**Hand-over after customer visit: unmanned jet demonstrator**

The customer is a flight-test services company that builds its own ground equipment. It wants a small unmanned jet with the layout of a low-radar-signature aircraft, to try out software that takes off, flies and lands by itself. Radar signature won't be measured, but handling will. Their study fixes two things: wing and tail edges swept 30° in plan, and an air intake that can't be seen from below.

**Quantity:** two aircraft a year. This is a premium product. Safe flights and good data matter more than price.

**Must take:**
- the turbojet they already run: 196 N thrust, 130 mm diameter, 270 mm long plus starter
- their video camera: 50 x 36 x 36 mm, 0.3 kg, 24 V, with the horizon and the runway ahead in view

**Targets:**
- 60 kg at take-off: 42 kg dry and 18 kg of fuel
- half an hour in the air
- 4 g in manoeuvres
- touchdown at 130 km/h and 1.2 m/s sink, then a stop within 300 m on dry tarmac
- airspeed, incidence and sideslip measured in undisturbed air
- the range safety officer can stop the engine over a radio link separate from the control link

**Field use:** dry weather, two people, hand tools.
- It travels in a van with 3.8 m by 1.8 m of clear floor. Parts may come off for the trip, but everything left on must fit.
- Refuelling, charging and switching on happen at one place, without tools.
- The engine comes out in the field for overhaul.

**Our side:** we are a prototype workshop in wood, sheet plastic and light metal. We have no fibre laminating, and the router table takes pieces up to 1.3 m long. With two aircraft a year, tooling has to stay simple and be shared where it can.

# The design

## What the flight asks

- **Manoeuvre:** 60 kg at 4 g is 2,350 N of lift. I estimate that each exposed wing carries 580 N and the wide body most of the rest.
- **Touchdown:** ½ × 60 × 1.2² = 43 J to absorb.
- **Landing speed:** 130 km/h is 36.1 m/s, a dynamic pressure of 798 Pa. That sizes the servos and brakes.

## A flat body with the intake on its back

The body is 712 mm wide and 214 mm deep, with flanks at 34° meeting in a sharp chine. The intake lies on the back behind a sunk ramp, so the body hides it from straight below. Wing and tail have 30° edges, and two fins are canted 30°. The legs stay down, because signature isn't measured.

| Choice | Taken | Alternative | Why it loses |
|---|---|---|---|
| Body | 1.5 mm formed skin on frames | 3 mm skin with few frames | About 3 m² of skin gains 4.7 kg |
| Wing | Two panels on a joiner | One piece | Bonded through the body, it stays on: 2.1 m span against 1.8 m of van |
| Touchdown | Sprung legs | Tyres alone | 27.5 mm of tyre gives 2 × 43 / 0.0275 = 3,130 N, or 5.3 g |

A laminate would be lighter, but we can't make one. The shells split at x = 1249 mm from the nose to fit the router table.

The wing section is symmetrical, so a right upper skin has the same form as a left lower one. Two tools therefore form all four wing skins. The front body halves share one tool.

## Wings that come off

A 30 x 2 mm tube in 7075 crosses the body and ends 550 mm from the centreline. The ash spar bears on it mainly through two ribs. At 4 g the outer rib carries 850 N, 276 mm outside the root wall: 235 N m over a section modulus of 1,155 mm³ gives 203 MPa, well inside the 500 MPa or so at which 7075-T6 yields. I estimate 35 MPa in the spar.

One M6 screw and a pin hold each wing, and its servo lead unplugs inside the body. The screw lies under the main hatch, which has 28 screws. That is slow, but the hatch also opens the tanks, rack and batteries.

## Landing and stopping

One spring-steel leaf, 38 x 5 mm, joins both main legs. Its free length between their jaws is 364 mm. At 17° of leg rotation the stress is 205,000 × 5 × 0.297 / 364 = 836 MPa. The leaf then holds 39 J, and the tyres take the rest. The moment of 132 N m acts over a 222 mm lever to the tyre's contact, so each wheel pushes with 595 N, about 2 g in all. At the 22° stop the stress is 1,080 MPa, so the leaf must be hard strip.

The nose wheel trails on a sprung fork. It carries 96 / 906 × 589 = 62 N at rest, and the spring yields only from about 105 N.

A ring-shaped air cylinder in each main wheel presses a friction ring on the hub. At 4 bar, 2,498 mm² gives 1,000 N. With friction of 0.35 at 26.5 mm radius that is 9.3 N m, or 124 N at each tyre. Angular contact bearings take the thrust.

## Control forces

Every arm and horn is about 25 mm long, so a surface turns about as far as its servo. I count a third of stall torque as continuous.

| Axis | Needs at 130 km/h | Servo, continuous / stall |
|---|---|---|
| Aileron | 798 × 0.086 m² × 0.108 m × 0.12 = 0.9 N m | 1.1 / 3.2 N m |
| Rudder | 0.3 N m, estimate | 1.1 / 3.2 N m |
| All-moving tail | 1.5 N m, estimate | 2.2 / 6.5 N m |
| Airbrake | 798 × 0.0167 m² × 1.2 × 0.042 m = 0.7 N m | 1.1 / 3.2 N m |
| Nose steering | 50 N side force × 53 mm trail = 2.7 N m | 1.1 / 3.2 N m |

Above 130 km/h the controller reduces travel. Steering exceeds its continuous torque only in short turns. Its arm yields at 3.5 N m to spare the gears. Hard braking loads the nose wheel further, so the arm may yield then and let the wheel trail. That loss of steering stays open: we must set a braking limit or fit a stronger servo and arm.

Each tail turns on a 12 mm steel spindle in two ball bearings 108 mm apart. An aluminium cross frame ties the outer bearings to the engine box and takes the fins' bending.

## Keeping the jet away from plastic

Bright aluminium shields stand at least 6 mm off the engine casing. The exhaust duct sits in a lagged shroud with a 6.5 mm gap, through which the jet draws cool air. The engine cover is PPSU because it lies about 4 mm from the upper shield.

## Pieces and how they are made

| Pieces | Material | Process and what it asks |
|---|---|---|
| Body, wing, tail and fin skins | ABS | Formed and routed; halves without undercuts |
| Engine cover | PPSU | Formed and routed |
| Most frames and ribs, keels | Plywood | Laser; tabs and slots locate them |
| Body stringers; main spars of wing and tail | Beech; ash and spruce | Sawn; mortises routed in the spars |
| Gear beams, fin bearers, cross frame | 7075 | Laser from flat plate |
| Main legs | 7075 | Milled from a block; all slots run straight through |
| Main wheel hubs, brake housings | 6061 | Turned, then milled |
| Nose strut, tail spindles | 42CrMo4 | Sawn from tube, ground at the bearings |
| Exhaust duct and shroud | Stainless 304 | Sawn from tube, welded to stays |
| Tanks | HDPE | Rotationally moulded; foam pads take up the tolerance |
| Fairings, nose panel, intake duct | Resin | Printed; no tools for two sets a year |

The engine, servos, tyres, bearings, batteries, radios and sensors are bought.

## Power, commands and the stop

Separate batteries feed avionics (24 V), servos (7.2 V) and engine (12 V). All servos stalled draw 6 × 5 + 2 × 9 = 48 A, within the servo battery's 60 A. Commands run down optical fibres to four receiver boards near the servos, because a plastic hull doesn't shield wires from the radios.

Fuel pump and fuel valve share one supply lead. A relay opens it if the flight controller stops sending pulses. A termination receiver on its own radio link opens the same lead, and the valve is normally closed.

The air data boom reaches 850 mm ahead of the nose, more than a body width; its vanes sit 505 and 457 mm ahead. Its brass socket doubles as trim weight.

## Assembly and service

1. Join the lower shells. Slot the frames together and bond them in, with a ground bar through all four tail bearings. The two rear receiver boards go in with the frames.
2. Fit nose gear, airbrake, camera and the other two receiver boards, then bond on the back.
3. Add main gear, engine, wings and tails, then close the side hatches and plug in the fins.
4. Fit equipment, tanks and boom, and close the other hatches.

A magnet-held door on the right flank covers the fuel coupling, air valve, charging socket and master switch. For the engine, remove the cover (6 screws), intake duct, exhaust, upper shield and upper half-bands. Then lift it and disconnect the fuel line and cable under the casing. Each has a loop of slack: 230 mm from the engine frame to a point 97 mm further aft, so the engine can rise √(230² − 97²) − 23 = 185 mm. Run direct, with 114 mm, they would stop it after about 35 mm, with their ends still below the rails. A tail servo is awkward: the fin passes through its hatch and must come off first.

## Check against the brief

| Target | Verdict |
|---|---|
| Wing and tail edges at 30°, hidden intake | Edges met, drawn at 30°. Intake met from straight below; its lip stands 131 − 107 = 24 mm above the back's highest part, so sight lines from shallow angles have yet to be drawn |
| Engine and camera | Met: the bands clamp the 130 mm casing, and its 270 mm end 3 mm ahead of the exhaust duct; in level flight the view starts 6° above the horizon |
| 42 kg dry | Missed: the pieces add up to about 47.2 kg |
| 18 kg of fuel at 60 kg | Missed: the tanks just hold it when brim-full, but only 12.8 kg may be loaded |
| Half an hour | To be tested: 12.8 kg lasts about 26 min at full thrust, so mean fuel flow must stay below 85% |
| 4 g | To be tested: wing skin panels bear an estimated 2.2 MPa and buckle at 2.9 |
| 130 km/h touchdown | To be tested: lift coefficient 589 / (798 × 1.09 m²) = 0.68 |
| 1.2 m/s sink | To be tested: 17° of 22° used on two wheels; one-wheel landings are open until the leaf's stress with one leg loaded is worked out |
| Stop in 300 m | To be tested: 248 N gives 158 m with full grip; remaining lift or a braking limit lengthens it, and the brakes may take 39 kJ, so their temperature must be calculated first |
| Undisturbed air data | To be tested in flight |
| Handling | Not shown: the centre of gravity lies 60 to 96 mm ahead of the main wheels, but the neutral point must be found before the first flight |
| Separate engine stop | Met in the circuit; to be proved on the ground |
| Van, 3.8 x 1.8 m | Met: 3.46 m with boom, 1.58 m with wings off. Loading up to 47.2 kg with two people isn't shown; a ramp or lifting points must be settled |
| One service point, no tools | Met: all three jobs lie behind the magnet-held door |
| Engine out with hand tools | Met: slack in the fuel line and cable lets it rise 185 mm before they are undone |
| Dry weather | Met; the belly's cooling inlet is open, so no rain |
| Shop limits, 1.3 m table | Met: the longest shell is 1,249 mm |
| Price | Not costed |

The weight is the price of formed plastic on wood. I propose less fuel rather than exceed 60 kg, which the gear and wings are sized for. But the customer asked for 18 kg, so before release they must choose: 12.8 kg aboard, where their filling pump must stop because the tanks hold more, or larger tanks, since brim-full ones leave the fuel no room to expand, with gear and wings reworked for at least 47.2 + 18 = 65.2 kg, since stronger parts weigh more again. None of that rework is in the model yet, and release would wait for it.

design.py (build123d, millimetres) builds the pieces and their assembly, and ends with product, the parts list, where each made piece names the folder of its shop programs. Part 1 of 6:

FILE: design.py
"""Stations (x) run aft from the nose tip, y to the right wing, heights (z) from the chine. Paired assemblies are laid out for the right side."""

import functools
import math
from collections import defaultdict
from contextlib import contextmanager
from typing import NamedTuple

from build123d import *


def sin(degrees):
    return math.sin(math.radians(degrees))


def cos(degrees):
    return math.cos(math.radians(degrees))


def tan(degrees):
    return math.tan(math.radians(degrees))


def along(at, z, x=None):
    """A place at a point, with its z axis (and x axis) given."""
    return Location(Plane(origin=at, z_dir=z, x_dir=x))


def point(place, *local):
    return (place * Pos(*local)).position


def polar(radius, degrees):
    return radius * cos(degrees), radius * sin(degrees)


SIDES = (1, -1)
X, Y, Z = Vector(1, 0, 0), Vector(0, 1, 0), Vector(0, 0, 1)
BASE = (Align.CENTER, Align.CENTER, Align.MIN)
TOP = (Align.CENTER, Align.CENTER, Align.MAX)
CLEARANCE = {3: 3.4, 4: 4.5, 5: 5.5, 6: 6.6}  # holes for metric screws
PITCH = {3: 0.5, 4: 0.7, 5: 0.8, 6: 1, 8: 1.25}
PILOT = {2.9: 2.2, 3.5: 2.6}  # holes for tapping screws
BOND = 0.16  # glue line
PRESS = 0.01  # a bearing's seat is under size by this much
LEAD_IN = 0.3
NARROWEST = 4.5  # slot that the laser cuts in a frame
FAR = 3000

SKIN = 1.5
SKIRT = 8  # the skins' shapes run on below their rims by this much
HALF_WIDTH, HALF_DEPTH = 356, 107
FLANK = 0.68  # rise of the flank from the chine, per mm inboard
SHOULDER_ROUND = 1.6  # radius between flank and back, as a multiple of the half depth
NOSE_ROWS = [(0, 12, 5, 3), (100, 128, 30, 66), (200, 211, 53, 116), (300, 267, 72, 150), (400, 306, 87, 172),
             (500, 332, 98, 185), (600, 346, 104, 193), (700, 353, 106, 197)]  # station, half width, half depth, shoulder
WAIST = 800  # the section is constant from here to the first of the tail rows
TAIL_ROWS = [(1700, HALF_DEPTH), (1800, 103), (1900, 95), (2000, 84), (2100, 70), (2200, 54), (2300, 38), (2400, 22), (2500, 6)]  # station, half depth
BODY_LENGTH = 2498
SEAM = 1249  # the shells are split to fit the router's table
SWEEP = 30  # of wing, tail, fin and the body's trailing edge
ROOT_Y, ROOT_END = 259, 1455  # the piece of flank that belongs to the wing
RAMP_X, RAMP_ANGLE, RAMP_HALF, RAMP_DRAFT = 1585, 8, 62, 40  # sunk ramp ahead of the air inlet
COVER_X, COVER_END = 1830, 2470
COVER_ROWS = [(1750, 72, 123), (1830, 88, 131), (1910, 100, 137), (1990, 105, 140), (2070, 106, 141), (2150, 106, 141),
              (2230, 106, 141), (2310, 103, 140), (2390, 84, 131), (2470, 57, 117), (2550, 30, 100)]  # station, half width, top
COVER_FULLNESS, COVER_FOOT = 2.5, 12
PANEL, PANEL_PROUD, PANEL_GAP = 1.8, 0.3, 0.5  # hatches
SILL_OUT, SILL_IN = 12, 18  # the sill's lap under the skin, and its width under the hatch
SCREW_EDGE, SINK = 9, 6.4  # M3 countersunk screws: from the edge; countersink
WINDOW_X, WINDOW_Y, WINDOW_LAP, WINDOW = 121, 50, 5, (98, 44, 18)  # camera window and cooling inlet: length, width, corner
GPS_X, VENT_AT = 355, (447, 109)
VENT, VENT_D, VENT_WALL, VENT_BEND = (20, 30), 6, 1, 18  # below and above the skin
BLADE_X, BLADE_STUD = 1745, 12.5  # belly antenna, and the hole for its stud
DRAIN_X, DRAIN = 1830, (16, 18)  # the belly's drain pipe: inside and outside the skin
HATCH_PLUG_X, HATCH_PLUG, HATCH_PLUG_LAP = 1017, 40, 6  # the round cover in the main hatch


class Hatch(NamedTuple):
    corners: list
    radius: float
    screws: list
    ledge: float = SILL_IN


def mirrored(points):
    return points + [(x, -y) for x, y in reversed(points)]


HATCH_X, HATCH_END, HATCH_Y, HATCH_PITCH = 490, 1570, 226, 100
MAIN_HATCH = Hatch(mirrored([(HATCH_X, HATCH_Y), (HATCH_END, HATCH_Y)]), 60, mirrored(
    [((HATCH_X + HATCH_END) / 2 + HATCH_PITCH * (k - 4.5), HATCH_Y - SCREW_EDGE) for k in range(10)]
    + [(x, HATCH_PITCH * k) for x in (HATCH_X + SCREW_EDGE, HATCH_END - SCREW_EDGE) for k in (0.5, 1.5)]), 14)
NOSE_PANEL = Hatch(mirrored([(135, 72), (265, 100)]), 22, mirrored([(146, 56), (252, 82)]))
SIDE_HATCH = Hatch([(1920, 136), (2345, 136), (2345, 170), (2285, 232), (1920, 232)], 19,
                   [(x, 145) for x in (1934, 2035, 2135, 2235, 2330)] + [(x, 223) for x in (1934, 2035, 2125)], 15)
SERVICE_DOOR = Hatch([(1615, 258), (1760, 258), (1760, 330), (1615, 330)], 20, [(1751, y) for y in (280, 308)])  # magnets hold it with 20 N against 5 N of suction
DOOR_HINGE, DOOR_HINGE_Y, DOOR_HINGE_RISE, DOOR_MAGNET = (13, 12, 3), 16, 2, 10  # a leaf's reach and width, and its knuckle
ENGINE_COVER = Hatch(mirrored([(COVER_X, 104), (1930, 122), (2320, 122), (COVER_END + 30, 51)]), 12, mirrored([(1900, 108), (2105, 114), (2290, 114)]))
ENGINE_BAY = mirrored([(COVER_X + 2, 92), (1950, 97), (2325, 97), (2405, 54), (2452, 20)])
FIN_SLOT, FIN_SLOT_WIDTH = ((2186, 198), (2256, 192)), 24  # in the side hatch, under the fin


class Foil(NamedTuple):
    """A swept NACA 0012 surface. u runs aft, square to the leading edge, and v outward along it."""
    root: Location
    chord: float
    span: float
    wall: float
    hinge: float = 0  # u of the hinge line
    cove: float = 0  # the fixed skins end this far ahead of it
    hinges: tuple = ()  # v of the hinge brackets
    horn: float = 0  # v of the horn and the servo's arm
    keeper: float = 0  # v of the last rib on the hinge wire, which carries its set screw


class Framing(NamedTuple):
    """A surface's wooden spar and stringers."""
    u: float  # the spar's front face
    thick: float
    start: float  # span station of its inner end
    stringers: tuple  # u of each pair
    stringer_start: float


class Rib(NamedTuple):
    thick: float
    tenon: float  # its height in the spar
    spans: tuple


# ---- Flying surfaces
THICKNESS, EDGE = 0.12, 1.6  # part of the chord; half thickness of the trailing edge
SWEPT = Rot(0, 0, -SWEEP)
WING_X, TAIL_X, HALF_SPAN, TAIL_HALF_SPAN = 1047, 1973, 1050, 790
FIN_X, FIN_Y, CANT = 2092, 166, 30  # the fin's leading edge, run on down to the chine's height
WING = Foil(Pos(WING_X, HALF_WIDTH, 0), 520, HALF_SPAN - HALF_WIDTH, 1.2, 342, 9, (270, 440, 700, 950), 500, 985)
TAIL = Foil(Pos(TAIL_X, HALF_WIDTH, 0), 325, TAIL_HALF_SPAN - HALF_WIDTH, 1.0)
FIN = Foil(Pos(FIN_X, FIN_Y, 0) * Rot(90 - CANT, 0, 0), 258, 448, 1.0, 152, 7, (176, 290, 425, 560), 356, 594)
END_PLATE = 1
AILERON_ROOT, TAIL_ROOT = 5, 4  # gaps to the body
RUDDER_ROOT, RUDDER_RAKE = 55, 8  # span station at the hinge line; fall of the root toward the trailing edge
FIN_GAP = 0.9  # between the fin's skins and the deck
AILERON_TRAVEL, TAIL_TRAVEL, RUDDER_TRAVEL = 20, 20, 25
HINGE_REACH, HINGE_WIRE, HINGE_PLATE, HINGE_PLAY = 19, 3, 3, 0.3  # rear spar to hinge line
WIRE_POINT, KEEPER_SCREW = 0.4, 6
WIRE_HOLE = 6  # the hinge wire and its set screw go in through the tip plate
HORN_AFT, HORN_FOOT, NOSE_SLOT = 6, 11, 5.4
SPAR, RIB = 4, 3  # plywood
# At 4 g each wing lifts 580 N. Its ash spar lies on two ribs that sit on the joiner: the joiner rib carries 850 N, the root rib 270 N, and the spar bears 35 MPa
WING_FRAMING = Framing(56, 10, ROOT_Y + BOND - HALF_WIDTH, (128, 189, 250), 0)
WING_RIB, JOINER_RIB, WING_LEAD_X, REAR_TENON = Rib(RIB, 12, (44, 404, 564)), Rib(12, 24, (179,)), 270, 12
TAIL_FRAMING = Framing(56, 6, TAIL_ROOT + END_PLATE + BOND, (140,), 75)
TAIL_RIB, DRIVE_RIB = Rib(4, 16, (85, 155, 230, 300, 370)), Rib(4, 16, (20,))  # the spindle carries the inner three
SKIN_STRINGER, MORTISE_ROUND = (5, 10), 2.5  # the stringers leave panels 56 wide, which buckle at 2.9 MPa and bear 2.2 at 4 g
NOSE_TUBES, NOSE_TUBE_WALL = {WING: 16, TAIL: 9, FIN: 7}, 1  # they back the seams of the leading edges
JOINER, JOINER_WALL, JOINER_HALF, JOINER_SEAT = 30, 2, 550, 30.25
WING_PIN, WING_BOLT, WING_PLUG = (1110, 0), (1400, 25), (1335, 0)  # station and height at the root
SPINDLE_X, SPINDLE, SPINDLE_WALL, SPINDLE_Y, SPINDLE_PIN = 2150, 12, 2, (220, 519), (4, 30)
TAIL_PLATE_Y, TAIL_PLATE_HALF, LEVER_Y, LEVER_WIDTH, TAIL_BEARING, TAIL_SPACER, SHIM = 245, 22, 222, 10, (12, 21, 5), 3, 1
FIN_SPAR, FIN_STUB, FIN_SPAR_WALL = (50, 16, 500), (112, 12, 280), 1.5  # u, diameter, v of the outer end
FIN_RIBS, FIN_LEAD_U, FIN_REAR_SPAR = (165, 270, 470), 72, (150, 585)
SOCKET_U, SOCKET_V, SOCKET_HALF, SOCKET_FLOOR, BEARER_HALF = (36, 126), (44, 80), 12, 6, 26
SOCKET_SCREWS = [(68, 54), (94, 54), (88, 70)]


class Servo(NamedTuple):
    """The ears' underside lies on z = 0, the output is the z axis."""
    name: str
    length: float
    width: float
    ears: float
    ear: float
    holes: tuple
    screw: int
    up: float
    down: float
    nose: float  # output to the nearer end of the case
    arm_top: float
    torque: float  # N m, stalled
    speed: float


# Full travel at 130 km/h asks 0.9 N m of an aileron's servo and 0.3 of a rudder's; a trimmed tail asks 1.5. Faster, the controller gives less travel
STANDARD = Servo("Servo", 40.4, 20, 54.5, 2.5, (49.5, 10), 3, 10, 26.7, 10.1, 16.4, 3.2, 460)
LARGE = Servo("Tail servo", 66, 30, 83, 4, (75, 17.8), 4, 15, 41, 16.5, 23, 6.5, 400)
SAVED = STANDARD._replace(name="Steering servo")  # its arm is a servo saver, which yields when the nose wheel is knocked
SAVER, SAVER_TORQUE = (15, 9), 3.5  # the spring's housing; N m
ARM, ARM_THICK = 25, 3  # every servo arm and horn, so that a control turns about as far as its servo
SHORT_ROD, LONG_ROD = 50, 65
BALL_WIDTH, LINK_LENGTH, LINK_THREAD = 8, 18, 8
SERVO_SINK = {WING.chord: 9, FIN.chord: 1.5}  # the servo's axis lies below the chord plane
BRACKET = 3  # bent aluminium brackets

# ---- Frames and trays
PLY, PLATE, TRAY, THIN_PLATE = 6, 5, 4, 3
BOOM_FRAME, NOSE_FRAME, HATCH_FRAME = 100, 300, 500  # front faces
TANK_FRAMES, BAY_FRAMES = (835, 1033), (1458, 1594)
INLET_FRAME, ENGINE_FRAME, CROSS_FRAME, TAIL_FRAME = 1800, 2000, 2171, 2300  # rear faces
TRAY_Z, WELL = -54, 180  # top of the trays; half width of the frames' open middle
LOOM_Y, LOOM_Z, LOOM_HOLE = 224, 28, 36
NOSE_LOOM, TAIL_LEAD, RUDDER_LEAD, RUDDER_PASS = (150, 26), (281, 0), (205, 22), (205, -16)
DOUBLER_HALF, DOUBLER, ANTENNA_DOUBLER = 135, 3, (44, 160)
STRINGER_Y, STRINGER = 204, (18, 16)  # stringers and keels carry the body's bending; at 4 g the belly bears half of what would buckle it
FORE_KEEL_Y, FORE_KEEL_TOPS, AFT_KEEL_Y, AFT_KEEL = 64, (-63, -77, -85), 54, 30  # tops of the fore keel in its three frames; the aft keel's top over the belly
NOSE_WEB_Y, NOSE_WEB_TABS, NOSE_WEB_TAB, NOSE_WEB_WAIST = 23.5, (0, -50), 16, (190, 235, -6)  # the webs take the nose leg's drag forward to the boom frame
CHINE_STRIP, CURVED_STRIP = (4.5, 16), (4.5, 21)  # a strip's edges from the chine
STRAP_X, STRAP_Y = (1238, 1260), (136, 194)  # the strap across the belly's seam
BOWS_X, BOW_HALF, BOW_Z = (810, 1060, 1310), 200, 91  # under the main hatch
TANK, TANK_ROUND, TANK_WALL = (184, 382, 178), 23, 3  # 11.2 litres each: 36 minutes at full thrust
PAD, PAD_GAP, PAD_Y = (14, 130, 6), 4, (22, 85)  # foam takes up a moulded tank's tolerance and swelling; on the frames, and under the strap
TANK_PORT_X, TANK_PORT, STOPPER, STOPPER_PIPES, CLUNK, CLUNK_Y = 42, 32, (38, 3, 12), 8, (26, 30), -70  # the stopper's cap and depth
STRAP, STRAP_SPACER = (30, 5), 8  # a beam that holds a full tank down under negative g
AFT_TRAY_X = 1360
TAB, RIB_TAB, TAIL_TONGUE = 30, 12, 10

# ---- Main gear. A touchdown of 60 kg at 1.2 m/s turns the legs by 17 degrees, at 2 g and 850 MPa in the leaf
GEAR_X, BEAM_GAP, BEAM_Z, BEAM_HOLES = 1262, 20, (-95, -20), (40, 57)  # half gap; lightening holes and their pitch
PIVOT_Y, PIVOT_Z, PIVOT_PIN, PIVOT_BUSH = 232, -118, 10, 12
LEG_TRAVEL, LEG_WIDTH = 22, 37.7
STOP_RADIUS, STOP_PIN = 24, 8
LEAF, LEAF_HALF, LEAF_DROP = (38, 5), 228, 12
JAW, JAW_Z, JAW_PIN, LEAF_SLIDE = 50, (-23, 5), 28, 13  # the leaf draws out of each jaw by so much at full travel
LINER, LINERS_AT = (20, 36, 1), (14, 40)  # it slides on PTFE-lined strips; a loose pin keeps it from wandering
WHEEL_Y, WHEEL_Z, CAMBER = 402, -286, 6
TYRE_R, TYRE_HALF, RIM_R, FLANGE_R, BEAD = 75, 20, 44, 47.5, 14.5
WHEEL = along((GEAR_X, WHEEL_Y, WHEEL_Z), (0, cos(CAMBER), -sin(CAMBER)), X)  # z outboard along the axle, y down
HUB_OUT, HUB_IN, HUB_WEB, HUB_BOSS, HUB_RECESS, HUB_BORE, HUB_PILOT = 20, -25, 7, 15.5, 41, 22, (30, 2)  # the hub is split at z = 0
HUB_SCREW_R, CAP_SCREW_R, CAP_R, CAP_Z, VALVE_SLOT = 22, 25, 43.5, (17, 20.5), (28, 8, 12)
MAIN_BEARING, MAIN_BEARING_Z = (10, 26, 8), (6, -22)  # 7000, back to back for the brake's thrust; their inboard faces
BRAKE_BORE, BRAKE_FACE, BRAKE_FLOOR, BRAKE_BACK = (38, 68), -6, -21, -31
BRAKE_WALL, BRAKE_RING, BRAKE_LUG, BRAKE_SEAL, BRAKE_PAD, BRAKE_STROKE = 2.5, 8, 8, 5, 7, 0.5
BRAKE_OUTSIDE, BRAKE_MOUTH, BRAKE_LEAD, BRAKE_CONE = 37, 1.2, 1, 30  # the seal goes in through a wider mouth and over two cones
BRAKE_PORT_R, BRAKE_SCREW_R, SENSOR_R, SENSOR_SCREWS, MAGNET = 27, 13, 42.5, mirrored([(28, 8)]), (5, 3)
FOOT_Z, FOOT, KNEE, HEEL = -39, 8, 30, 19  # the leg's end: outer face, thickness, knee above and end below the axle
BLADE_ROOT, BLADE_THICK = (14, -8), 13  # from the pivot
FAIRING_ROWS = [(18, -42, 64, 13), (158, -34, 40, 10)]  # along the leg, leading edge, trailing edge, half thickness
FAIRING_SCREWS, FAIRING_SEAM = (50, 120), -7  # along the leg; the seam between nose and tail lies ahead of the screws
BLISTER_AT, BLISTER, BLISTER_WINDOW = (226, -85), (245, 34, 54), 29  # y and z of the axis; half length, width and depth
BLISTER_SCREWS, BLISTER_FLOOR, NUT_STRIP = (110, 175), 3, 10  # ahead of and behind the leg
BEAM_BOLTS = [(side * y, z) for side in SIDES for y, z in ((205, -72), (232, -35))]
LINE_HOLE, LINE_GROMMET = (1185, 222), 14  # brake line and sensor lead enter the belly

# ---- Airbrake. It asks 0.7 N m of its servo at the landing speed, 130 km/h
AIRBRAKE_X, AIRBRAKE_Z, AIRBRAKE_TRAVEL, AIRBRAKE_HORN = 1318, -124, 80, -55
AIRBRAKE_PLATE, AIRBRAKE_DROP, AIRBRAKE_HOLES = (348, 58, 3), 42, (30, 57)  # its middle below the hinge; diameter and pitch
AIRBRAKE_ARM_Y, AIRBRAKE_ARM, AIRBRAKE_BACK, AIRBRAKE_PIN, AIRBRAKE_SCREWS, LUG_SCREWS = 135, 8, 7, 6, 40, 20
AIRBRAKE_BRACKET_SCREWS, AIRBRAKE_PRESS = [(88, -81), (88, -57)], 0.02

# ---- Nose gear, in the frame of the strut
RAKE, STEERING = 4.5, 25
STRUT_X = 276
STRUT = Pos(STRUT_X, 0, 0) * Rot(0, -RAKE, 0)
STRUT_D, STRUT_WALL, STRUT_ENDS, STRUT_BUSH, CROSS_PIN = 16, 2, (-243.5, 27), 18, 4
BLOCK_Z, BLOCK, BLOCK_BACK, BLOCK_SCREWS = (8, -46), (40, 12), 12.5, 14.5
PLATE_Z, PLATE_SCREWS = (-50, 14), [(y, z) for y in (-12, 12) for z in (-8, -30)]
TILLER_Z, TILLER, COLLAR_Z, COLLAR, BOSS_R = 20.1, 10, -57.1, 8, 12  # middles and heights
CLAMP_Z, CLAMP_SCREWS, CLAMP = -107, (-13.5, 24), (11, 14)
FORK_Z, FORK_HALF, FORK_SHEET, FORK_STOP_D, FORK_TRAVEL = -234, 22, 3, 8, 30
FORK_EYE, FORK_AXLE, FORK_STOP, FORK_PIN = (30, -1.5), (57, -67), (-(STRUT_D + FORK_STOP_D) / 2, 12), 8  # from the fork's pivot
NOSE_TYRE_R, NOSE_TYRE_HALF, NOSE_RIM_R, NOSE_FLANGE_R, NOSE_BEAD, NOSE_HUB, NOSE_SCREW_R = 50, 16, 23, 26, 12, 15, 16
NOSE_BEARING, BEAD_SQUEEZE = (6, 19, 6), 1  # 626; the hub's halves squeeze the tyre's beads
EYE, EYE_WIDTH = 14, 8
CLAMP_SLIT, CLAMP_FORK = 2.4, (24, EYE_WIDTH + 0.4, 3.2)
SPRING_D, SPRING_WIRE, SPRING_COILS, SPRING_TOP, SPRING_FITTED, SPRING_FREE = 22.5, 5, 10, 22, 85, 89  # the fork yields from 105 to 330 N; it stands under 75 N

# ---- Engine
ENGINE_X, ENGINE_Z, ENGINE_R = 2075, 63, 65
BAND_X, BAND, BAND_SCREW_Y, BAND_END = (2130, 2195), (16, 0.8), 80, 88  # width and thickness
BAND_BEND, BAND_LEAN, BAND_GAP, BAND_PAD = 1.5, 4, 1, 3  # the screws draw the ears together across the gap
BAND_R = ENGINE_R - 0.15  # rolled a little smaller than the engine
RAIL_Y, RAIL_END, RAIL_TAB = (70, 90), 2322, 12
# No plastic sees hot metal: bright shields lie round the casing, and the jet draws cool air from the bay between the exhaust duct and its lagged shroud
EXHAUST_X, EXHAUST, SHROUD_X, SHROUD, EXHAUST_WALL = (2348, 2456), 72, (2302, COVER_END), 86, 0.5
EXHAUST_ARM, EXHAUST_ARM_END, EXHAUST_SCREW_X, EXHAUST_STAY = 1.5, 2345, 2312, 100
SLEEVE_X, SLEEVE = (2348, 2468), 3
ARCH_X, ARCH_HALF, ARCH_R, ARCH_SHEET, ARCH_LEAN, ARCH_SKIRT = 2200, 95, 71, 0.5, 8, 3  # the engine's shields
ARCH_TABS, ARCH_TAB, ARCH_ROOM = (-37, 85), 14, 78  # from a shield's middle; the cross frame's radius round the lower shield
DUCT_R, DUCT_WALL, DUCT_END, DUCT_SCREWS = 49, 1.5, 2068, [(-54, 32), (54, 32)]  # it ends round the engine's bell
DUCT_FLANGE = 3
DUCT_ROWS = [(COVER_X + 4, 97, 64, 23), (1910, 84, 57, 35), (1985, ENGINE_Z, DUCT_R, DUCT_R)]  # station, centre, half width, half height
SHIELD_X, SHIELD, SHIELD_GAP, SHIELD_FEET = (2456, 2494), 0.5, 2, [(6, 18), (6, -18), (16, 0)]  # it stands off the deck behind the exhaust

# ---- Boom
BOOM_D, BOOM_WALL, BOOM_ENDS, PITOT_D, PITOT_WALL, PITOT_TIP, REDUCER = 20, 2, (-560, 170), 12, 1.5, -850, 40
BOOM_SOCKET, BOOM_SOCKET_D, BOOM_SCREW_X, BALLAST = (85, 175), 28, 162, (38, 46)  # its brass collar is the trim weight
ALPHA_X, BETA_X, VANE_REACH, VANE_SENSOR, VANE_ROTOR, VANE_SHAFT = -505, -457, 56, (8, 24), (6, 16), 3
VANE_NOSE, VANE_WEIGHT, PITOT_PLUG, HOSE_APART = 42, (4, 24), 10, 2
LEAD_NOTCH, LEAD_NOTCH_AT = 3, 4.6  # a sensor's lead goes into the boom beside it

# ---- Equipment, placed so that the centre of gravity lies 60 (empty) to 96 (fuelled to 60 kg) ahead of the main wheels
CAMERA_AT, CAMERA_TILT, CAMERA = (232, -49.5, -30), 8, (50, 36, 36)  # it sees from 6 degrees above the horizon downward
VIEW_NOTCH = (30, -14)  # in the boom frame: its inner side and its top
CAMERA_SCREWS, CAMERA_FRAME_SCREWS = 30, [(-88, -12), (-88, -36)]
RACK_AT, RACK, RACK_SHEET, RACK_EAR, RACK_FLANGE, BUFFER = (672, -45), (216, 220, 102), 2, 22, 16, 15
RACK_FEET, RACK_LID_SCREWS = mirrored([(-120, 85), (120, 85)]), mirrored([(-80, 100), (80, 100)])
RACK_PLUGS, RACK_PLUG_Z, PLUG_HOLE = (-90, -62, -34, -6, 22), 72, 16.2
RACK_COAX, COAX_HOLE, RACK_UNIONS, UNION_HOLE = 48, 6.5, (70, 92), 8.2  # in the left wall: GPS antenna, total and static pressure
BOARD, BOARD_HOLES, BOARD_AT, BOARD_THICK, STANDOFFS = (120, 90), (110, 80), (-42, 48), 1.6, (8, 25)
CLINCH_HOLE = 4.2  # for a clinch nut M3
RECEIVER, RECEIVER_HOLES, RECEIVER_SPACER = (72, 54), (64, 46), 3
LIGHT_HOLE, RECEIVER_LIGHT, SENDER_LIGHTS = 2.5, (21, 13), [(20 * k - 42, 38) for k in range(4)]  # a screw holds each optical port to its board
RECEIVERS = {"nose": (NOSE_FRAME + PLY, -70, 38, 1), "centre": (GEAR_X + BEAM_GAP + PLATE + PLY, 0, 38, 1),
             "right tail": (ENGINE_FRAME - PLY, 100, -35, -1), "left tail": (ENGINE_FRAME - PLY, -100, -35, -1)}  # frame's face, y, z, the way it looks
SERVICE_Y, SERVICE_Z, SERVICE_HALF = 289, 4, 21
FUEL_X, AIR_X, SOCKET_X, SWITCH_X, SWITCH_HOLE, FILLER_HOLE, FILLER_BARB = 1646, 1669, 1693, 1724, 12.2, 8.2, 17
DRIP_CUP, DRIP_WALL, DRIP_SPOUT = (24, 12), 2, (5, 22)  # round the fuel filler; the spout's diameter and reach
FLANGE, FLANGE_THICK, TERMINAL = 12, 3, (12, 6)


class Unit(NamedTuple):
    """A bought box with a flange at each end, lying along x."""
    sold_as: str
    size: tuple
    at: tuple
    grams: float
    finish: str


BATTERY_LENGTH = 200
BATTERY_X = NOSE_FRAME + FLANGE + BATTERY_LENGTH / 2
BATTERIES = {"Avionics battery": Unit("NiMH battery 24 V 9 Ah in a flanged case, fused", (BATTERY_LENGTH, 132, 62), (BATTERY_X, 94), 3500, "black plastic"),
             "Servo battery": Unit("NiMH battery 7.2 V 9 Ah, 60 A, in a flanged case, fused", (BATTERY_LENGTH, 44, 62), (BATTERY_X, -54), 1100, "black plastic"),
             "Engine battery": Unit("NiMH battery 12 V 4.5 Ah in a flanged case, fused", (BATTERY_LENGTH, 48, 34), (BATTERY_X, -120), 750, "black plastic")}
FORE_UNITS = {"Radio modem": Unit("control and telemetry radio modem 24 V 10 W", (100, 64, 32), (610, 144), 380, "aluminium"),
              "Radar altimeter": Unit("radar altimeter 77 GHz, 24 V 6 W", (92, 78, 55), (762, 130), 480, "#b89468 paint")}
NOSE_UNITS = {"Video transmitter": Unit("video transmitter 24 V 12 W with built-in antenna", (66, 50, 24), (481, -2), 170, "aluminium")}
AFT_UNITS = {"Correction receiver": Unit("D-GPS correction receiver 24 V 2 W with built-in antenna", (56, 60, 28), (1405, -140), 160, "aluminium"),
             "Air bottle": Unit("compressed air bottle 0.25 l, 8 bar, with feet", (150, 50, 53), (1455, -72), 140, "aluminium"),
             "Brake valve": Unit("proportional air valve 3/2, 24 V 2 W, 0 to 5 bar", (44, 26, 34), (1400, -22), 90, "black plastic"),
             "Engine controller": Unit("turbojet controller 12 V with pump, valve and starter outputs", (70, 60, 26), (1497, 0), 150, "black plastic"),
             "Air trap": Unit("fuel air trap 125 ml with feet and filling nipple", (64, 50, 53), (1412, 58), 70, "white plastic"),
             "Fuel pump": Unit("gear fuel pump 12 V 30 W, 800 ml/min, with filter", (56, 32, 35), (1505, 60), 150, "aluminium"),
             "Fuel valve": Unit("fuel solenoid valve 12 V 2 W, normally closed", (40, 22, 25), (1505, 120), 45, "brass"),
             "Servo fuse box": Unit("power distribution box with a 70 A relay (6 V coil), four 20 A blade fuses and one of 5 A", (80, 56, 40), (1499, -138), 160, "black plastic"),
             "Termination receiver": Unit("flight termination receiver 12 V with built-in antenna and a 10 A contact that opens on command or loss of signal",
                                          (56, 44, 24), (1412, 132), 80, "#c8581e paint")}
ROUND_UNITS = ("Air bottle", "Air trap", "Fuel pump", "Fuel valve")
RACK_UNITS = {"Attitude reference": Unit("attitude and heading reference unit 24 V 4 W", (56, 90, 80), (64, 40), 700, "black paint"),
              "Data recorder": Unit("flight test encoder and recorder 24 V 15 W", (96, 80, 80), (-42, -50), 1050, "#c8581e paint"),
              "Air data unit": Unit("air data unit with static and dynamic pressure sensors, 24 V 1 W", (56, 38, 40), (64, -28), 160, "aluminium"),
              "GPS receiver": Unit("GPS receiver 24 V 2 W", (56, 38, 24), (64, -71), 90, "aluminium")}
UNITS = BATTERIES | NOSE_UNITS | FORE_UNITS | AFT_UNITS | RACK_UNITS
ALTIMETER_LENS = 40

YELLOW, BLUE = "#f7d413 paint", "#1650b4 paint"
ALUMINIUM, HARD_ALUMINIUM, SHEET_ALUMINIUM, STAINLESS = "aluminium 6061-T6", "aluminium 7075-T6", "aluminium 5052-H32", "stainless steel 304"
CHROMOLY = "alloy steel 42CrMo4"  # bought quenched and tempered


# ======== The list of pieces, and features that many of them share ========

PIECES, MAKERS, FLAT = {}, {}, set()


def made(name, material, finish=None, flat=False, **words):
    """Lists the piece that the function below makes. flat: it is the same on both sides of z = 0."""
    def listed(function):
        PIECES[name] = {"folder": function.__name__.removeprefix("make_"), "material": material, "finish": finish or material, **words}
        MAKERS[name] = function
        FLAT.update([name] * flat)
        return function
    return listed


def bought(name, sold_as, material=None, finish=None, grams=None, **words):
    def listed(function):
        PIECES[name] = {"bought": sold_as, **({"material": material, "finish": finish, "grams": grams} if material else {}), **words}
        MAKERS[name] = function
        return function
    return listed


def thread(male, size, start, end, pitch=None):
    return {"male": male, "d": size, "pitch": pitch or PITCH[size], "from": list(start), "to": list(end)}


def outline(*corners, plane=Plane.XY):
    """A polygon through (x, y), or (x, y, radius) at a rounded corner."""
    corners = [tuple(corner) for corner in corners]
    with BuildSketch(plane) as shape:
        Polygon(*[corner[:2] for corner in corners], align=None)
        for x, y, radius in [corner for corner in corners if len(corner) == 3 and corner[2]]:
            fillet(shape.vertices().sort_by_distance((x, y, 0))[0], radius)
    return shape.sketch


def oval(plane, half_x, half_y):
    with BuildSketch(plane) as shape:
        Ellipse(half_x, half_y)
    return shape.sketch


def symmetric(*corners):
    """The corners on the +x side of an outline, followed by their mirror images."""
    return [*corners, *[(-x, *rest) for x, *rest in reversed(corners)]]


def section(*corners):
    """The (radius, z) section of a round piece."""
    return outline(*corners, plane=Plane.XZ)


def grid(width, height, x=0, y=0):
    return [(x + a * width / 2, y + b * height / 2) for a in SIDES for b in SIDES]


def ring_of(radius, count, start=0):
    return [polar(radius, start + 360 * k / count) for k in range(count)]


def holes(diameter, *centres):
    with Locations(*centres):
        Circle(diameter / 2, mode=Mode.SUBTRACT)


def windows(width, height, radius, *centres):
    with Locations(*centres):
        RectangleRounded(width, height, radius, mode=Mode.SUBTRACT)


def slots(width, height, *centres, turn=0):
    """Slots for tabs of this size."""
    with Locations(*centres):
        Rectangle(width + BOND, height + BOND, turn, mode=Mode.SUBTRACT)


def ledge_slots(width, side, *faces):
    """Slots in a frame for thin tabs. A tab bears on the face given (y, z), at the slot's lower (-1) or upper (1) side."""
    with Locations(*[(y, z + side * (BOND - NARROWEST) / 2) for y, z in faces]):
        Rectangle(width + BOND, NARROWEST, mode=Mode.SUBTRACT)


def lead_in(diameter, *places):
    """Chamfers the mouths of bores."""
    with Locations(*places):
        Cone(diameter / 2 - LEAD_IN, diameter / 2 + LEAD_IN, 2 * LEAD_IN, align=TOP, mode=Mode.SUBTRACT)


def both_faces(thick, *centres):
    """The places on both faces of a plate."""
    return [along((x, y, side * thick / 2), Z * side) for x, y in centres for side in SIDES]


def drilled(diameter, depth, *places):
    with Locations(*places):
        Cylinder(diameter / 2, depth, align=TOP, mode=Mode.SUBTRACT)


def tapped(size, depth, *places):
    """Blind threads, drilled two pitches deeper."""
    drilled(size, depth, *places)
    drilled(size - PITCH[size], depth + 2 * PITCH[size], *places)


def rod(diameter, start, end, mode=Mode.ADD):
    """A cylinder on the z axis."""
    with Locations((0, 0, min(start, end))):
        Cylinder(diameter / 2, abs(end - start), align=BASE, mode=mode)


def hexagon(across, start, end, mode=Mode.ADD):
    with BuildSketch(Plane.XY.offset(start)) as flats:
        RegularPolygon(across / 2, 6, major_radius=False)
    extrude(flats.sketch, end - start, mode=mode)


def tube(outside, inside, start, end, edges=0):
    with BuildPart() as sleeve:
        rod(outside, start, end)
        rod(inside, start, end, Mode.SUBTRACT)
        if edges:
            chamfer(sleeve.edges().filter_by(GeomType.CIRCLE), edges)
    return sleeve.part


# ======== Shapes of body and flying surfaces ========

def shoulder(high):
    return HALF_WIDTH - high / FLANK


def body_outline(half, high, corner, inset, below):
    """Half a body section in (y, z): the flanks, the rounded shoulders and the flat back, run on to z = -below."""
    slope = math.degrees(math.atan2(high, half - corner))
    radius = SHOULDER_ROUND * high
    flat = corner - radius * tan(slope / 2)
    on_round = lambda side, a: (side * (flat + (radius - inset) * sin(a)), high - radius + (radius - inset) * cos(a))
    y, z = on_round(1, slope)
    foot = y + (z + below) / tan(slope)
    with BuildLine() as edge:
        Polyline(on_round(-1, slope), (-foot, -below), (foot, -below), on_round(1, slope))
        for side in SIDES:
            ThreePointArc(on_round(side, slope), on_round(side, slope / 2), on_round(side, 0))
        Line(on_round(1, 0), on_round(-1, 0))
    return Wire(edge.edges())


def row(x):
    """Half width, half depth and shoulder at a station that has a row, or in the waist."""
    high = dict(TAIL_ROWS).get(x, HALF_DEPTH)
    return next((r[1:] for r in NOSE_ROWS if r[0] == x), (HALF_WIDTH, high, shoulder(high)))


def body_loft(stations, inset):
    return Solid.make_loft([Plane.YZ.offset(x) * body_outline(*row(x), inset, SKIRT) for x in stations], ruled=len(stations) == 2)


@functools.cache
def hull(part, inset, edged=True):
    """The upper half of the body, inset from its outer surface: the "fore", "middle" or "aft" part. The lower half is the same."""
    nose, tail, lap = [r[0] for r in NOSE_ROWS] + [WAIST], [r[0] for r in TAIL_ROWS], 20
    lengths = {"fore": [nose, [WAIST, SEAM + lap]], "middle": [nose, [WAIST, tail[0]]], "aft": [[SEAM - lap, tail[0]], tail]}[part]
    with BuildPart() as half:
        for stations in lengths:
            add(body_loft(stations, inset))
        if part == "aft" and edged:  # the trailing edge is bevelled like the flanks
            for side in SIDES:
                normal = Vector(FLANK * cos(SWEEP), side * FLANK * sin(SWEEP), 1).normalized()
                split(bisect_by=Plane(Vector(BODY_LENGTH, 0, 0) - normal * inset, z_dir=normal), keep=Keep.BOTTOM)
    return half.part


def slab(x=(-FAR, FAR), y=(-FAR, FAR), z=(-FAR, FAR)):
    """The room between two values on each axis."""
    return Solid.make_box(x[1] - x[0], y[1] - y[0], z[1] - z[0], Plane((x[0], y[0], z[0])))


def prism(sketch):
    return Solid.extrude(sketch.face().moved(Pos(0, 0, -200)), Z * 500)


def rounded(corners, radius):
    return outline(*[(x, y, radius) for x, y in corners])


def hatch_outline(hatch, grow=0):
    sharp = outline(*hatch.corners).face()
    if grow:
        sharp = Face(sharp.outer_wire().offset_2d(grow, kind=Kind.INTERSECTION))
    return sharp.fillet_2d(max(hatch.radius + grow, 5.5), sharp.vertices())


def on_top(solid, x, y):
    """The place on a solid's upper surface over (x, y), with z along the normal."""
    face = solid.faces_intersected_by_axis(Axis((x, y, 500), -Z))[0]
    at, normal = max(face.find_intersection_points(Axis((x, y, 500), -Z)), key=lambda hit: hit[0].Z)
    normal *= math.copysign(1, normal.Z)
    return along(at, normal, Y.cross(normal))


@functools.cache
def on_body(x, y):
    return on_top(hull("middle" if x < TAIL_ROWS[0][0] else "aft", 0), x, y)


def screw_places(hatch, side=1):
    return [on_body(x, side * y) for x, y in hatch.screws]


def normal_chord(foil):
    return foil.chord * cos(SWEEP)


def half_thickness(foil, u):
    s = u / (normal_chord(foil) - EDGE)
    return 5 * THICKNESS * foil.chord * (0.2969 * s ** 0.5 - 0.126 * s - 0.3516 * s ** 2 + 0.2843 * s ** 3 - 0.1036 * s ** 4) + EDGE * s ** 2


def foil_point(foil, u, inset):
    """A point (u, w) of the section, inset from the outer surface."""
    if u == 0:
        return inset, 0
    slope = math.atan2(half_thickness(foil, u + 0.01) - half_thickness(foil, u - 0.01), 0.02)
    return u + inset * math.sin(slope), half_thickness(foil, u) - inset * math.cos(slope)


def foil_points(foil, inset, start=0, end=None):
    """The upper side from start to end, closer together toward the leading edge."""
    end = end or normal_chord(foil) - EDGE
    steps = [(k / 16) ** 2 for k in range(17)] if start == 0 else [k / 6 for k in range(7)]
    return [foil_point(foil, start + (end - start) * f, inset) for f in steps]


@functools.cache
def foil_bar(foil, inset, moving=False):
    """The upper half of a surface, longer than it is needed. moving: the part behind the hinge line, with a round nose."""
    points = foil_points(foil, inset, foil.hinge if moving else 0)
    (edge_u, edge_w), nose = points[-1], half_thickness(foil, foil.hinge) - inset
    front, lean = (foil.hinge - nose if moving else inset), SKIRT * tan(5)
    with BuildPart() as bar:
        with BuildSketch(Plane.XZ.rotated((0, 0, -SWEEP))):
            with BuildLine():
                corner = (edge_u + edge_w, 0) if inset < SKIN else points[-1]
                Polyline((front, 0), (front - lean, -SKIRT), (edge_u + edge_w + lean, -SKIRT), corner)
                if inset < SKIN:
                    RadiusArc(corner, points[-1], -edge_w)
                if moving:
                    Spline(*points[:0:-1], (foil.hinge, nose))
                    RadiusArc((foil.hinge, nose), (front, 0), -nose)
                else:
                    Spline(*points[::-1], tangents=(Vector(points[-2]) - Vector(points[-1]), (0, -1)))
            make_face()
        extrude(amount=1.6 * foil.span, both=True)
    return bar.part


def swept(u, v, w=0):
    """A point of a surface's swept frame, in its root frame."""
    return point(SWEPT, u, v, w)


def v_at(u, span):
    """Where the line at u crosses a span station."""
    return (span + u * sin(SWEEP)) / cos(SWEEP)


def deck(x):
    """Height of the back where it falls straight toward the tail."""
    (x0, high0), (x1, high1) = TAIL_ROWS[-4], TAIL_ROWS[-3]
    return high0 + (high1 - high0) * (x - x0) / (x1 - x0)


# ======== Body shells and hatches. Each half is modelled with its rim down ========

@functools.cache
def fore_form(inset):
    """The front half with the collar round the boom."""
    with BuildPart() as form:
        with BuildSketch(Plane.YZ.offset(-20)):
            radius = BOOM_D / 2 + BOND + SKIN - inset
            Circle(radius)
            split(bisect_by=Plane.XZ, keep=Keep.BOTTOM)
            Polygon((-radius, 0), (-radius - 1, -SKIRT), (radius + 1, -SKIRT), (radius, 0), align=None)
        extrude(amount=80)
        add(hull("fore", inset))
    return form.part


def ramp(inset):
    floor = Plane((RAMP_X, 0, HALF_DEPTH), x_dir=Y, z_dir=(cos(RAMP_ANGLE), 0, -sin(RAMP_ANGLE)))
    half, high = RAMP_HALF + inset * tan((90 - RAMP_DRAFT) / 2), 60
    with BuildPart() as cut:
        with BuildSketch(floor.offset(-20)):
            wide = half + (high + inset) * tan(RAMP_DRAFT)
            Polygon((-half, -inset), (half, -inset), (wide, high), (-wide, high), align=None)
        extrude(amount=COVER_X - RAMP_X + 50)
    return cut.part


@functools.cache
def aft_form(inset, upper):
    """The rear half with the root fillets of ailerons and tails."""
    with BuildPart() as form:
        add(hull("aft", inset))
        for foil in (WING, TAIL):
            stub = (foil.root * foil_bar(foil, inset)) & slab(x=(SEAM + 100, FAR), y=(270, HALF_WIDTH + 10))
            add([stub, stub.mirror(Plane.XZ)])
        if upper:
            add(ramp(inset), mode=Mode.SUBTRACT)
    return form.part


def notch(start, end, y):
    """Room for the wing roots or the gear, on both sides."""
    return [rounded([(start, side * y), (end, side * y), (end, side * 400), (start, side * 400)], 4) for side in SIDES]


def circles(diameter, *centres):
    return [Face(Wire.make_circle(diameter / 2, Plane((x, y, 0)))) for x, y in centres]


def window_outline(side):
    with BuildSketch() as shape:
        with Locations((WINDOW_X, side * WINDOW_Y)):
            RectangleRounded(*WINDOW)
    return shape.sketch


def shell_openings(part, upper):
    """What is routed out of a shell. In a lower shell, which is turned over, y points left."""
    roots = notch(WING_X, ROOT_END, ROOT_Y)
    if upper and part == "fore":
        return roots + [hatch_outline(MAIN_HATCH), hatch_outline(NOSE_PANEL)]
    if upper:
        side_hatch = hatch_outline(SIDE_HATCH)
        return roots + [hatch_outline(MAIN_HATCH), rounded(ENGINE_BAY, 6), side_hatch, side_hatch.mirror(Plane.XZ), hatch_outline(SERVICE_DOOR)]
    gear = roots + notch(GEAR_X - BEAM_GAP - PLATE - 2, GEAR_X + BEAM_GAP + PLATE + 2, BLISTER_AT[0] - 30)
    if part == "fore":
        altimeter_x, altimeter_y = FORE_UNITS["Radar altimeter"].at
        return (gear + [window_outline(side) for side in SIDES] + circles(20, (point(STRUT, 0, 0, -70).X, 0))
                + circles(ALTIMETER_LENS + 2, (altimeter_x, -altimeter_y)))
    rod_y = -(AIRBRAKE_ARM_Y + AIRBRAKE_ARM / 2 + BALL_WIDTH / 2)
    draw_screw = point(FIN.root * SWEPT, FIN_STUB[0], -10, 0)
    return (gear + [rounded([(AIRBRAKE_X + dx, rod_y + dy) for dx, dy in ((6, -7), (33, -7), (33, 7), (6, 7))], 5)]
            + circles(18, *mirrored([(round(draw_screw.X), round(draw_screw.Y))]))  # a key reaches the fins' draw screws
            + circles(10, *mirrored([(SPINDLE_X, LEVER_Y + LEVER_WIDTH / 2)])))  # and the tail levers' screws


def shell_holes(part, upper):
    """Drilled holes of a shell: place and diameter."""
    if upper and part == "fore":
        return [(on_body(GPS_X, 0), 8.5), (on_body(*VENT_AT), VENT_D + 0.1)]
    if upper:
        return [(place, CLEARANCE[3]) for place in screw_places(ENGINE_COVER)]
    screws = [(place, CLEARANCE[3]) for side in SIDES for place in blister_screws(1 if part == "aft" else -1, side)]
    if part == "fore":
        return screws + [(on_body(*at), LINE_GROMMET) for at in mirrored([LINE_HOLE])]
    lugs = [(x, side * LUG_Y) for x in LUG_X for side in SIDES]
    return screws + [(on_body(*at), CLEARANCE[4]) for at in lugs] + [(on_body(BLADE_X, 0), BLADE_STUD), (on_body(DRAIN_X, 0), VENT_D + 0.1)]


def blister_screws(end, side=1):
    """On a lower shell that lies rim down: ahead of (-1) or behind (1) a leg."""
    return [on_body(GEAR_X + end * x, side * BLISTER_AT[0]) for x in BLISTER_SCREWS]


LUG_Y = AIRBRAKE_ARM_Y - AIRBRAKE_ARM - 0.5
LUG_X = (AIRBRAKE_X - LUG_SCREWS / 2, AIRBRAKE_X + LUG_SCREWS / 2)


def shell_form(part, upper, inset):
    return fore_form(inset) if part == "fore" else aft_form(inset, upper)


def shell(part, upper):
    length = (0, SEAM - BOND / 2) if part == "fore" else (SEAM + BOND / 2, FAR)
    with BuildPart() as skin:
        add(shell_form(part, upper, 0))
        add(slab(length, (-HALF_WIDTH, HALF_WIDTH), (BOND / 2, FAR)), mode=Mode.INTERSECT)
        add(shell_form(part, upper, SKIN), mode=Mode.SUBTRACT)
        for opening in shell_openings(part, upper):
            add(prism(opening), mode=Mode.SUBTRACT)
        for place, diameter in shell_holes(part, upper):
            with Locations(place):
                Hole(diameter / 2, 4)
    return skin.part


@made("Upper fore shell", "ABS", YELLOW)
def make_upper_fore_shell():
    return shell("fore", True)


@made("Upper aft shell", "ABS", YELLOW)
def make_upper_aft_shell():
    return shell("aft", True)


@made("Lower fore shell", "ABS", YELLOW)
def make_lower_fore_shell():
    return shell("fore", False)


@made("Lower aft shell", "ABS", YELLOW)
def make_lower_aft_shell():
    return shell("aft", False)


HATCH_INSETS = (-PANEL_PROUD, PANEL - PANEL_PROUD)
SILL_INSETS = (SKIN + BOND, 2 * SKIN + BOND)
COVER_INSETS = (-PANEL - 0.1, -0.1)  # a cover that lies on the skin
COWL_INSET = -PANEL - 0.45  # the engine cover, on soft washers


def countersinks(places, rise):
    """Holes for M3 countersunk screws, in the piece that is being built."""
    with Locations(*[place * Pos(0, 0, rise + 0.3) for place in places]):
        CounterSinkHole(CLEARANCE[3] / 2, SINK / 2 + 0.3, 4, 90)


def flatten_foot(part):
    """A narrow flat at the lowest edge, on which a sloping panel stands while it is routed"""
    split(bisect_by=Plane.XY.offset(part.bounding_box().min.Z + 0.6), keep=Keep.TOP)


def hull_part(hatch):
    return "middle" if hatch.corners[0][0] < SEAM else "aft"


def fin_slot():
    with BuildSketch() as slot:
        SlotCenterPoint((Vector(FIN_SLOT[0]) + Vector(FIN_SLOT[1])) / 2, FIN_SLOT[1], FIN_SLOT_WIDTH)
    return slot.sketch


def plug_hole():
    return circles(HATCH_PLUG + 2 * PANEL_GAP, (HATCH_PLUG_X, 0))[0]


def hatch_panel(hatch, side=1):
    with BuildPart() as panel:
        add(prism(hatch_outline(hatch, -PANEL_GAP)))
        add(hull(hull_part(hatch), HATCH_INSETS[0]), mode=Mode.INTERSECT)
        add(hull(hull_part(hatch), HATCH_INSETS[1]), mode=Mode.SUBTRACT)
        if hatch is SIDE_HATCH:
            add(prism(fin_slot()), mode=Mode.SUBTRACT)
            flatten_foot(panel.part)
        if hatch is MAIN_HATCH:
            add(prism(plug_hole()), mode=Mode.SUBTRACT)
        countersinks(screw_places(hatch), PANEL_PROUD)
        if side < 0:
            mirror(about=Plane.XZ, mode=Mode.REPLACE)
    return panel.part


def hatch_sill(hatch, side=1):
    """The rim that is bonded under an opening, and on which its hatch lies."""
    with BuildPart() as sill:
        add(prism(hatch_outline(hatch, SILL_OUT)))
        add(hull(hull_part(hatch), SILL_INSETS[0]), mode=Mode.INTERSECT)
        add(hull(hull_part(hatch), SILL_INSETS[1]), mode=Mode.SUBTRACT)
        add(prism(hatch_outline(hatch, -hatch.ledge)), mode=Mode.SUBTRACT)
        if hatch is not MAIN_HATCH:
            flatten_foot(sill.part)
        with Locations(*screw_places(hatch)):
            Hole(CLEARANCE[3] / 2, 5)
        if side < 0:
            mirror(about=Plane.XZ, mode=Mode.REPLACE)
    return sill.part


@made("Main hatch", "ABS", YELLOW)
def make_main_hatch():
    return hatch_panel(MAIN_HATCH)


@made("Hatch plug", "resin", YELLOW)
def make_hatch_plug():
    """Flush with the main hatch, and bonded under it by its flange."""
    with BuildPart() as plug:
        rod(HATCH_PLUG, -PANEL - BOND, 0)
        rod(HATCH_PLUG + 2 * HATCH_PLUG_LAP, -PANEL - BOND - SKIN, -PANEL - BOND)
    return plug.part


@made("Hatch bow", "plywood", flat=True)
def make_hatch_bow():
    """Keeps the main hatch in shape"""
    with BuildPart() as bow:
        with BuildSketch():
            add(body_section(WAIST, HATCH_INSETS[1] + BOND))
            add(outline(*symmetric((BOW_HALF, BOW_Z), (BOW_HALF, 2 * HALF_DEPTH))), mode=Mode.INTERSECT)
        extrude(amount=TRAY / 2, both=True)
    return bow.part


@made("Main hatch sill", "ABS", YELLOW)
def make_main_hatch_sill():
    return hatch_sill(MAIN_HATCH)


@made("Right side hatch", "ABS", YELLOW)
def make_right_side_hatch():
    return hatch_panel(SIDE_HATCH)


@made("Right side hatch sill", "ABS", YELLOW)
def make_right_side_hatch_sill():
    return hatch_sill(SIDE_HATCH)


@made("Left side hatch", "ABS", YELLOW)
def make_left_side_hatch():
    return hatch_panel(SIDE_HATCH, -1)


@made("Left side hatch sill", "ABS", YELLOW)
def make_left_side_hatch_sill():
    return hatch_sill(SIDE_HATCH, -1)


@made("Nose panel", "resin", YELLOW)
def make_nose_panel():
    return hatch_panel(NOSE_PANEL)


@made("Nose panel sill", "ABS", YELLOW)
def make_nose_panel_sill():
    return hatch_sill(NOSE_PANEL)


def door_place():
    """The middle of the service door's opening, in the flat flank, and its length and width."""
    (x0, y0), _, (x1, y1), _ = SERVICE_DOOR.corners
    return on_body((x0 + x1) / 2, (y0 + y1) / 2), x1 - x0, (y1 - y0) * math.hypot(1, FLANK)


def door_magnets():
    return [tuple((door_place()[0].inverse() * place).position)[:2] for place in screw_places(SERVICE_DOOR)]


@made("Service door", "ABS", YELLOW, flat=True)
def make_service_door():
    _, length, width = door_place()
    with BuildPart() as door:
        with BuildSketch():
            with Locations((0, PANEL_GAP)):
                RectangleRounded(length - 2 * PANEL_GAP, width - 5 * PANEL_GAP, SERVICE_DOOR.radius + 3)
            holes(DOOR_MAGNET + 0.1, *door_magnets())
            windows(8, 14, 3, (length / 2, 0))  # for a fingernail
        extrude(amount=SKIN / 2, both=True)
    return door.part


@made("Service door sill", "ABS", YELLOW, flat=True)
def make_service_door_sill():
    _, length, width = door_place()
    with BuildPart() as sill:
        with BuildSketch():
            RectangleRounded(length + 2 * SILL_OUT, width + 2 * SILL_OUT, SERVICE_DOOR.radius + SILL_OUT)
            RectangleRounded(length - 2 * SILL_IN, width - 2 * SILL_IN, 6, mode=Mode.SUBTRACT)
            holes(DOOR_MAGNET + 0.1, *door_magnets())
        extrude(amount=SKIN / 2, both=True)
    return sill.part


@made("Camera window", "PC", "clear")
def make_camera_window():
    with BuildPart() as pane:
        add(slab(*[(middle - size / 2 - WINDOW_LAP, middle + size / 2 + WINDOW_LAP) for middle, size in zip((WINDOW_X, WINDOW_Y), WINDOW)], (0, FAR)))
        add(hull("middle", SILL_INSETS[0]), mode=Mode.INTERSECT)
        add(hull("middle", SILL_INSETS[1]), mode=Mode.SUBTRACT)
    return pane.part


@made("Seam strap", "ABS", YELLOW)
def make_seam_strap():
    """Laps the belly's seam beside the doubler. It lies rim down, about the seam"""
    with BuildPart() as strap:
        add(slab([x - SEAM for x in STRAP_X], STRAP_Y, (0, FAR)))
        add(waist_form(SILL_INSETS[0]), mode=Mode.INTERSECT)
        add(waist_form(SILL_INSETS[1]), mode=Mode.SUBTRACT)
    return strap.part


def waist_form(inset):
    return Pos(-SEAM, 0, 0) * body_loft([SEAM - 50, SEAM + 50], inset)

def chine_strip(start, end):
    """Lies in the chine between two frames of the nose, and gives both shells a face to be glued to"""
    edges = [[(x, half - inset) for x, half, _, _ in NOSE_ROWS + [(WAIST, *row(WAIST)), (WAIST + 100, *row(WAIST))]] for inset in CURVED_STRIP]
    with BuildPart() as strip:
        with BuildSketch():
            with BuildLine():
                for edge in edges:
                    Spline(*edge)
                for k in (0, -1):
                    Line(edges[0][k], edges[1][k])
            make_face()
        extrude(amount=HALF_DEPTH)
        add(slab(x=(start + PLY + BOND, end - BOND)), mode=Mode.INTERSECT)
        add(hull("middle", SKIN + BOND), mode=Mode.INTERSECT)
        mirror(about=Plane.XY)
    return strip.part


@made("Nose chine strip", "resin", "black plastic", flat=True)
def make_nose_chine_strip():
    return chine_strip(BOOM_FRAME, NOSE_FRAME)


@made("Battery bay chine strip", "resin", "black plastic", flat=True)
def make_battery_bay_chine_strip():
    return chine_strip(NOSE_FRAME, HATCH_FRAME)


@made("Rack bay chine strip", "resin", "black plastic", flat=True)
def make_rack_bay_chine_strip():
    return chine_strip(HATCH_FRAME, TANK_FRAMES[0])


def chine_section():
    """The corners (y, z) of a bevelled strip in the straight chine."""
    return mirrored([(HALF_WIDTH - inset, flank_height(HALF_WIDTH - inset)) for inset in CHINE_STRIP])


def straight_chine_strip(start, end):
    with BuildPart() as strip:
        extrude(outline(*chine_section(), plane=Plane.YZ.offset(start)), end - start, dir=X)
    return strip.part


@made("Tank bay chine strip", "spruce", flat=True)
def make_tank_bay_chine_strip():
    return straight_chine_strip(TANK_FRAMES[0] + PLY + BOND, TANK_FRAMES[1] - BOND)


@made("Aft chine strip", "spruce", flat=True)
def make_aft_chine_strip():
    return straight_chine_strip(BAY_FRAMES[1] + PLY + BOND, TAIL_X - 15)


@functools.cache
def cover_form(inset):
    """The engine cover's arch on the deck, inset from its outer surface."""
    sections = []
    for x, half, top in COVER_ROWS:
        foot = min(deck(x), HALF_DEPTH - (x - COVER_ROWS[0][0]) / 10) - COVER_FOOT
        turns = range(0, 181, 15)
        fullness = [(abs(cos(a)) ** COVER_FULLNESS + abs(sin(a)) ** COVER_FULLNESS) ** (-1 / COVER_FULLNESS) for a in turns]
        arch = Edge.make_spline([Vector(x, (half - inset) * full * cos(a), foot + (top - foot - inset) * full * sin(a)) for a, full in zip(turns, fullness)],
                                parameters=list(turns))
        sections.append(Wire([arch, Edge.make_line(arch @ 1, arch @ 0)]))
    with BuildPart() as form:
        add(hull("aft", COWL_INSET + inset, edged=False))
        add(Solid.make_loft(sections))
        add(slab(x=(COVER_X - 25, COVER_END + 25), y=(-150, 150), z=(-SKIRT, FAR)), mode=Mode.INTERSECT)
    return form.part


@made("Engine cover", "PPSU", YELLOW)
def make_engine_cover():
    with BuildPart() as cover:
        add(prism(hatch_outline(ENGINE_COVER)))
        add(cover_form(0), mode=Mode.INTERSECT)
        add(cover_form(PANEL), mode=Mode.SUBTRACT)
        add(slab(x=(0, COVER_END)), mode=Mode.INTERSECT)
        countersinks(screw_places(ENGINE_COVER), -COWL_INSET)
    return cover.part


# ======== Skins of the flying surfaces. hand 1: a right upper or left lower skin; -1: its mirror image ========

def tip(foil):
    return foil.span - END_PLATE - BOND


def servo_place(foil):
    """The servo in a wing or fin, in the swept frame: its output points inboard."""
    return along((foil.hinge + HORN_AFT - SHORT_ROD, foil.horn + STANDARD.arm_top - ARM_THICK / 2, -SERVO_SINK[foil.chord]), -Y, X)


def servo_bay(foil, grow_u=0, grow_v=0):
    """The opening for a servo, in the root frame."""
    at = servo_place(foil).position
    corners = [swept(at.X + du, at.Y + dv) for du, dv in ((-41 - grow_u, -21 - grow_v), (21 + grow_u, -21 - grow_v), (21 + grow_u, 33 + grow_v), (-41 - grow_u, 33 + grow_v))]
    return rounded([(c.X, c.Y) for c in corners], 4)


def servo_cover_screws(foil):
    at = servo_place(foil).position
    return [on_top(foil_bar(foil, 0), *tuple(swept(at.X + du, at.Y + dv))[:2]) for du in (-34, 14) for dv in (-27, 39)]


@functools.cache
def wing_form(inset):
    """Half a wing with its piece of the body's flank."""
    with BuildPart() as form:
        add(WING.root.inverse() * body_loft([WING_X - 15, ROOT_END + 15], inset))
        add(foil_bar(WING, inset))
        add(slab(x=(-15, FAR), y=(ROOT_Y - HALF_WIDTH - 15, WING.span + 15)), mode=Mode.INTERSECT)
    return form.part


def wing_outline():
    cove, inboard, end = WING.hinge - WING.cove, ROOT_Y - HALF_WIDTH + PANEL_GAP, ROOT_END - WING_X - PANEL_GAP
    with BuildSketch() as shape:
        Polygon((PANEL_GAP, inboard), (end, inboard), (end, 0), (cove / cos(SWEEP), 0), (cove / cos(SWEEP) + tip(WING) * tan(SWEEP), tip(WING)),
                (PANEL_GAP, tip(WING)), align=None)
        fillet(shape.vertices().sort_by_distance((cove / cos(SWEEP), 0, 0))[0], 4)
        fillet(shape.vertices().sort_by_distance((end, inboard, 0))[0], 4)
        chamfer(shape.vertices().sort_by_distance((PANEL_GAP, inboard, 0))[0], 3)
    return shape.sketch


def fin_outline(outboard):
    """The fixed part of a fin skin, its root cut to the deck."""
    cove, fall = FIN.hinge - FIN.cove, deck(0) - deck(1)
    root = []
    for u in [cove * (k / 10) ** 2 for k in range(11)]:
        w = -half_thickness(FIN, u) if outboard else max(half_thickness(FIN, u) - 3 * FIN.wall / (1 + u / 4) - FIN.wall, 0)
        span = (deck(FIN_X + u / cos(SWEEP)) + FIN_GAP - w * sin(CANT)) / (cos(CANT) + fall * tan(SWEEP))
        root.append((u / cos(SWEEP) + span * tan(SWEEP), span))
    with BuildSketch() as shape:
        with BuildLine():
            Spline(*root)
            Polyline(root[-1], (cove / cos(SWEEP) + tip(FIN) * tan(SWEEP), tip(FIN)), (root[0][0] - 10, tip(FIN)), (root[0][0] - 10, root[0][1]), root[0])
        make_face()
    return shape.sketch


def fixed_form(foil, inset):
    return wing_form(inset) if foil is WING else foil_bar(foil, inset)


def fixed_outline(foil, lower):
    return wing_outline() if foil is WING else fin_outline(lower)


def fixed_skin(foil, hand, lower):
    """A skin of a wing or fin. The lower (on a fin, the outboard) one has the servo's opening."""
    with BuildPart() as skin:
        add(prism(fixed_outline(foil, lower)))
        add(slab(z=(BOND / 2, FAR)), mode=Mode.INTERSECT)
        add(fixed_form(foil, 0), mode=Mode.INTERSECT)
        add(fixed_form(foil, foil.wall), mode=Mode.SUBTRACT)
        if lower:
            add(prism(servo_bay(foil)), mode=Mode.SUBTRACT)
            with Locations(*servo_cover_screws(foil)):
                Hole(CLEARANCE[3] / 2, 4)
        if hand < 0:
            mirror(about=Plane.XZ, mode=Mode.REPLACE)
    return skin.part


def moving_root(foil):
    """The outer face of an aileron's, rudder's or tail's root plate; z points along the span."""
    if foil is FIN:
        return Plane(swept(FIN.hinge, v_at(FIN.hinge, RUDDER_ROOT)), x_dir=(cos(RUDDER_RAKE), -sin(RUDDER_RAKE), 0), z_dir=(sin(RUDDER_RAKE), cos(RUDDER_RAKE), 0))
    return Plane((0, AILERON_ROOT if foil is WING else TAIL_ROOT, 0), x_dir=X, z_dir=Y)


def nose_slots(foil):
    """Slots in a control surface's nose for the hinge brackets and the horn."""
    nose = half_thickness(foil, foil.hinge)
    ends = [(v, foil.hinge - 0.2 * nose) for v in foil.hinges] + [(foil.horn, foil.hinge + HORN_FOOT + 2)]
    slots = []
    for v, end in ends:
        with BuildSketch(Plane(SWEPT)) as slot:
            with Locations((end - 20, v)):
                SlotOverall(40, NOSE_SLOT)
        slots.append(slot.sketch)
    return slots
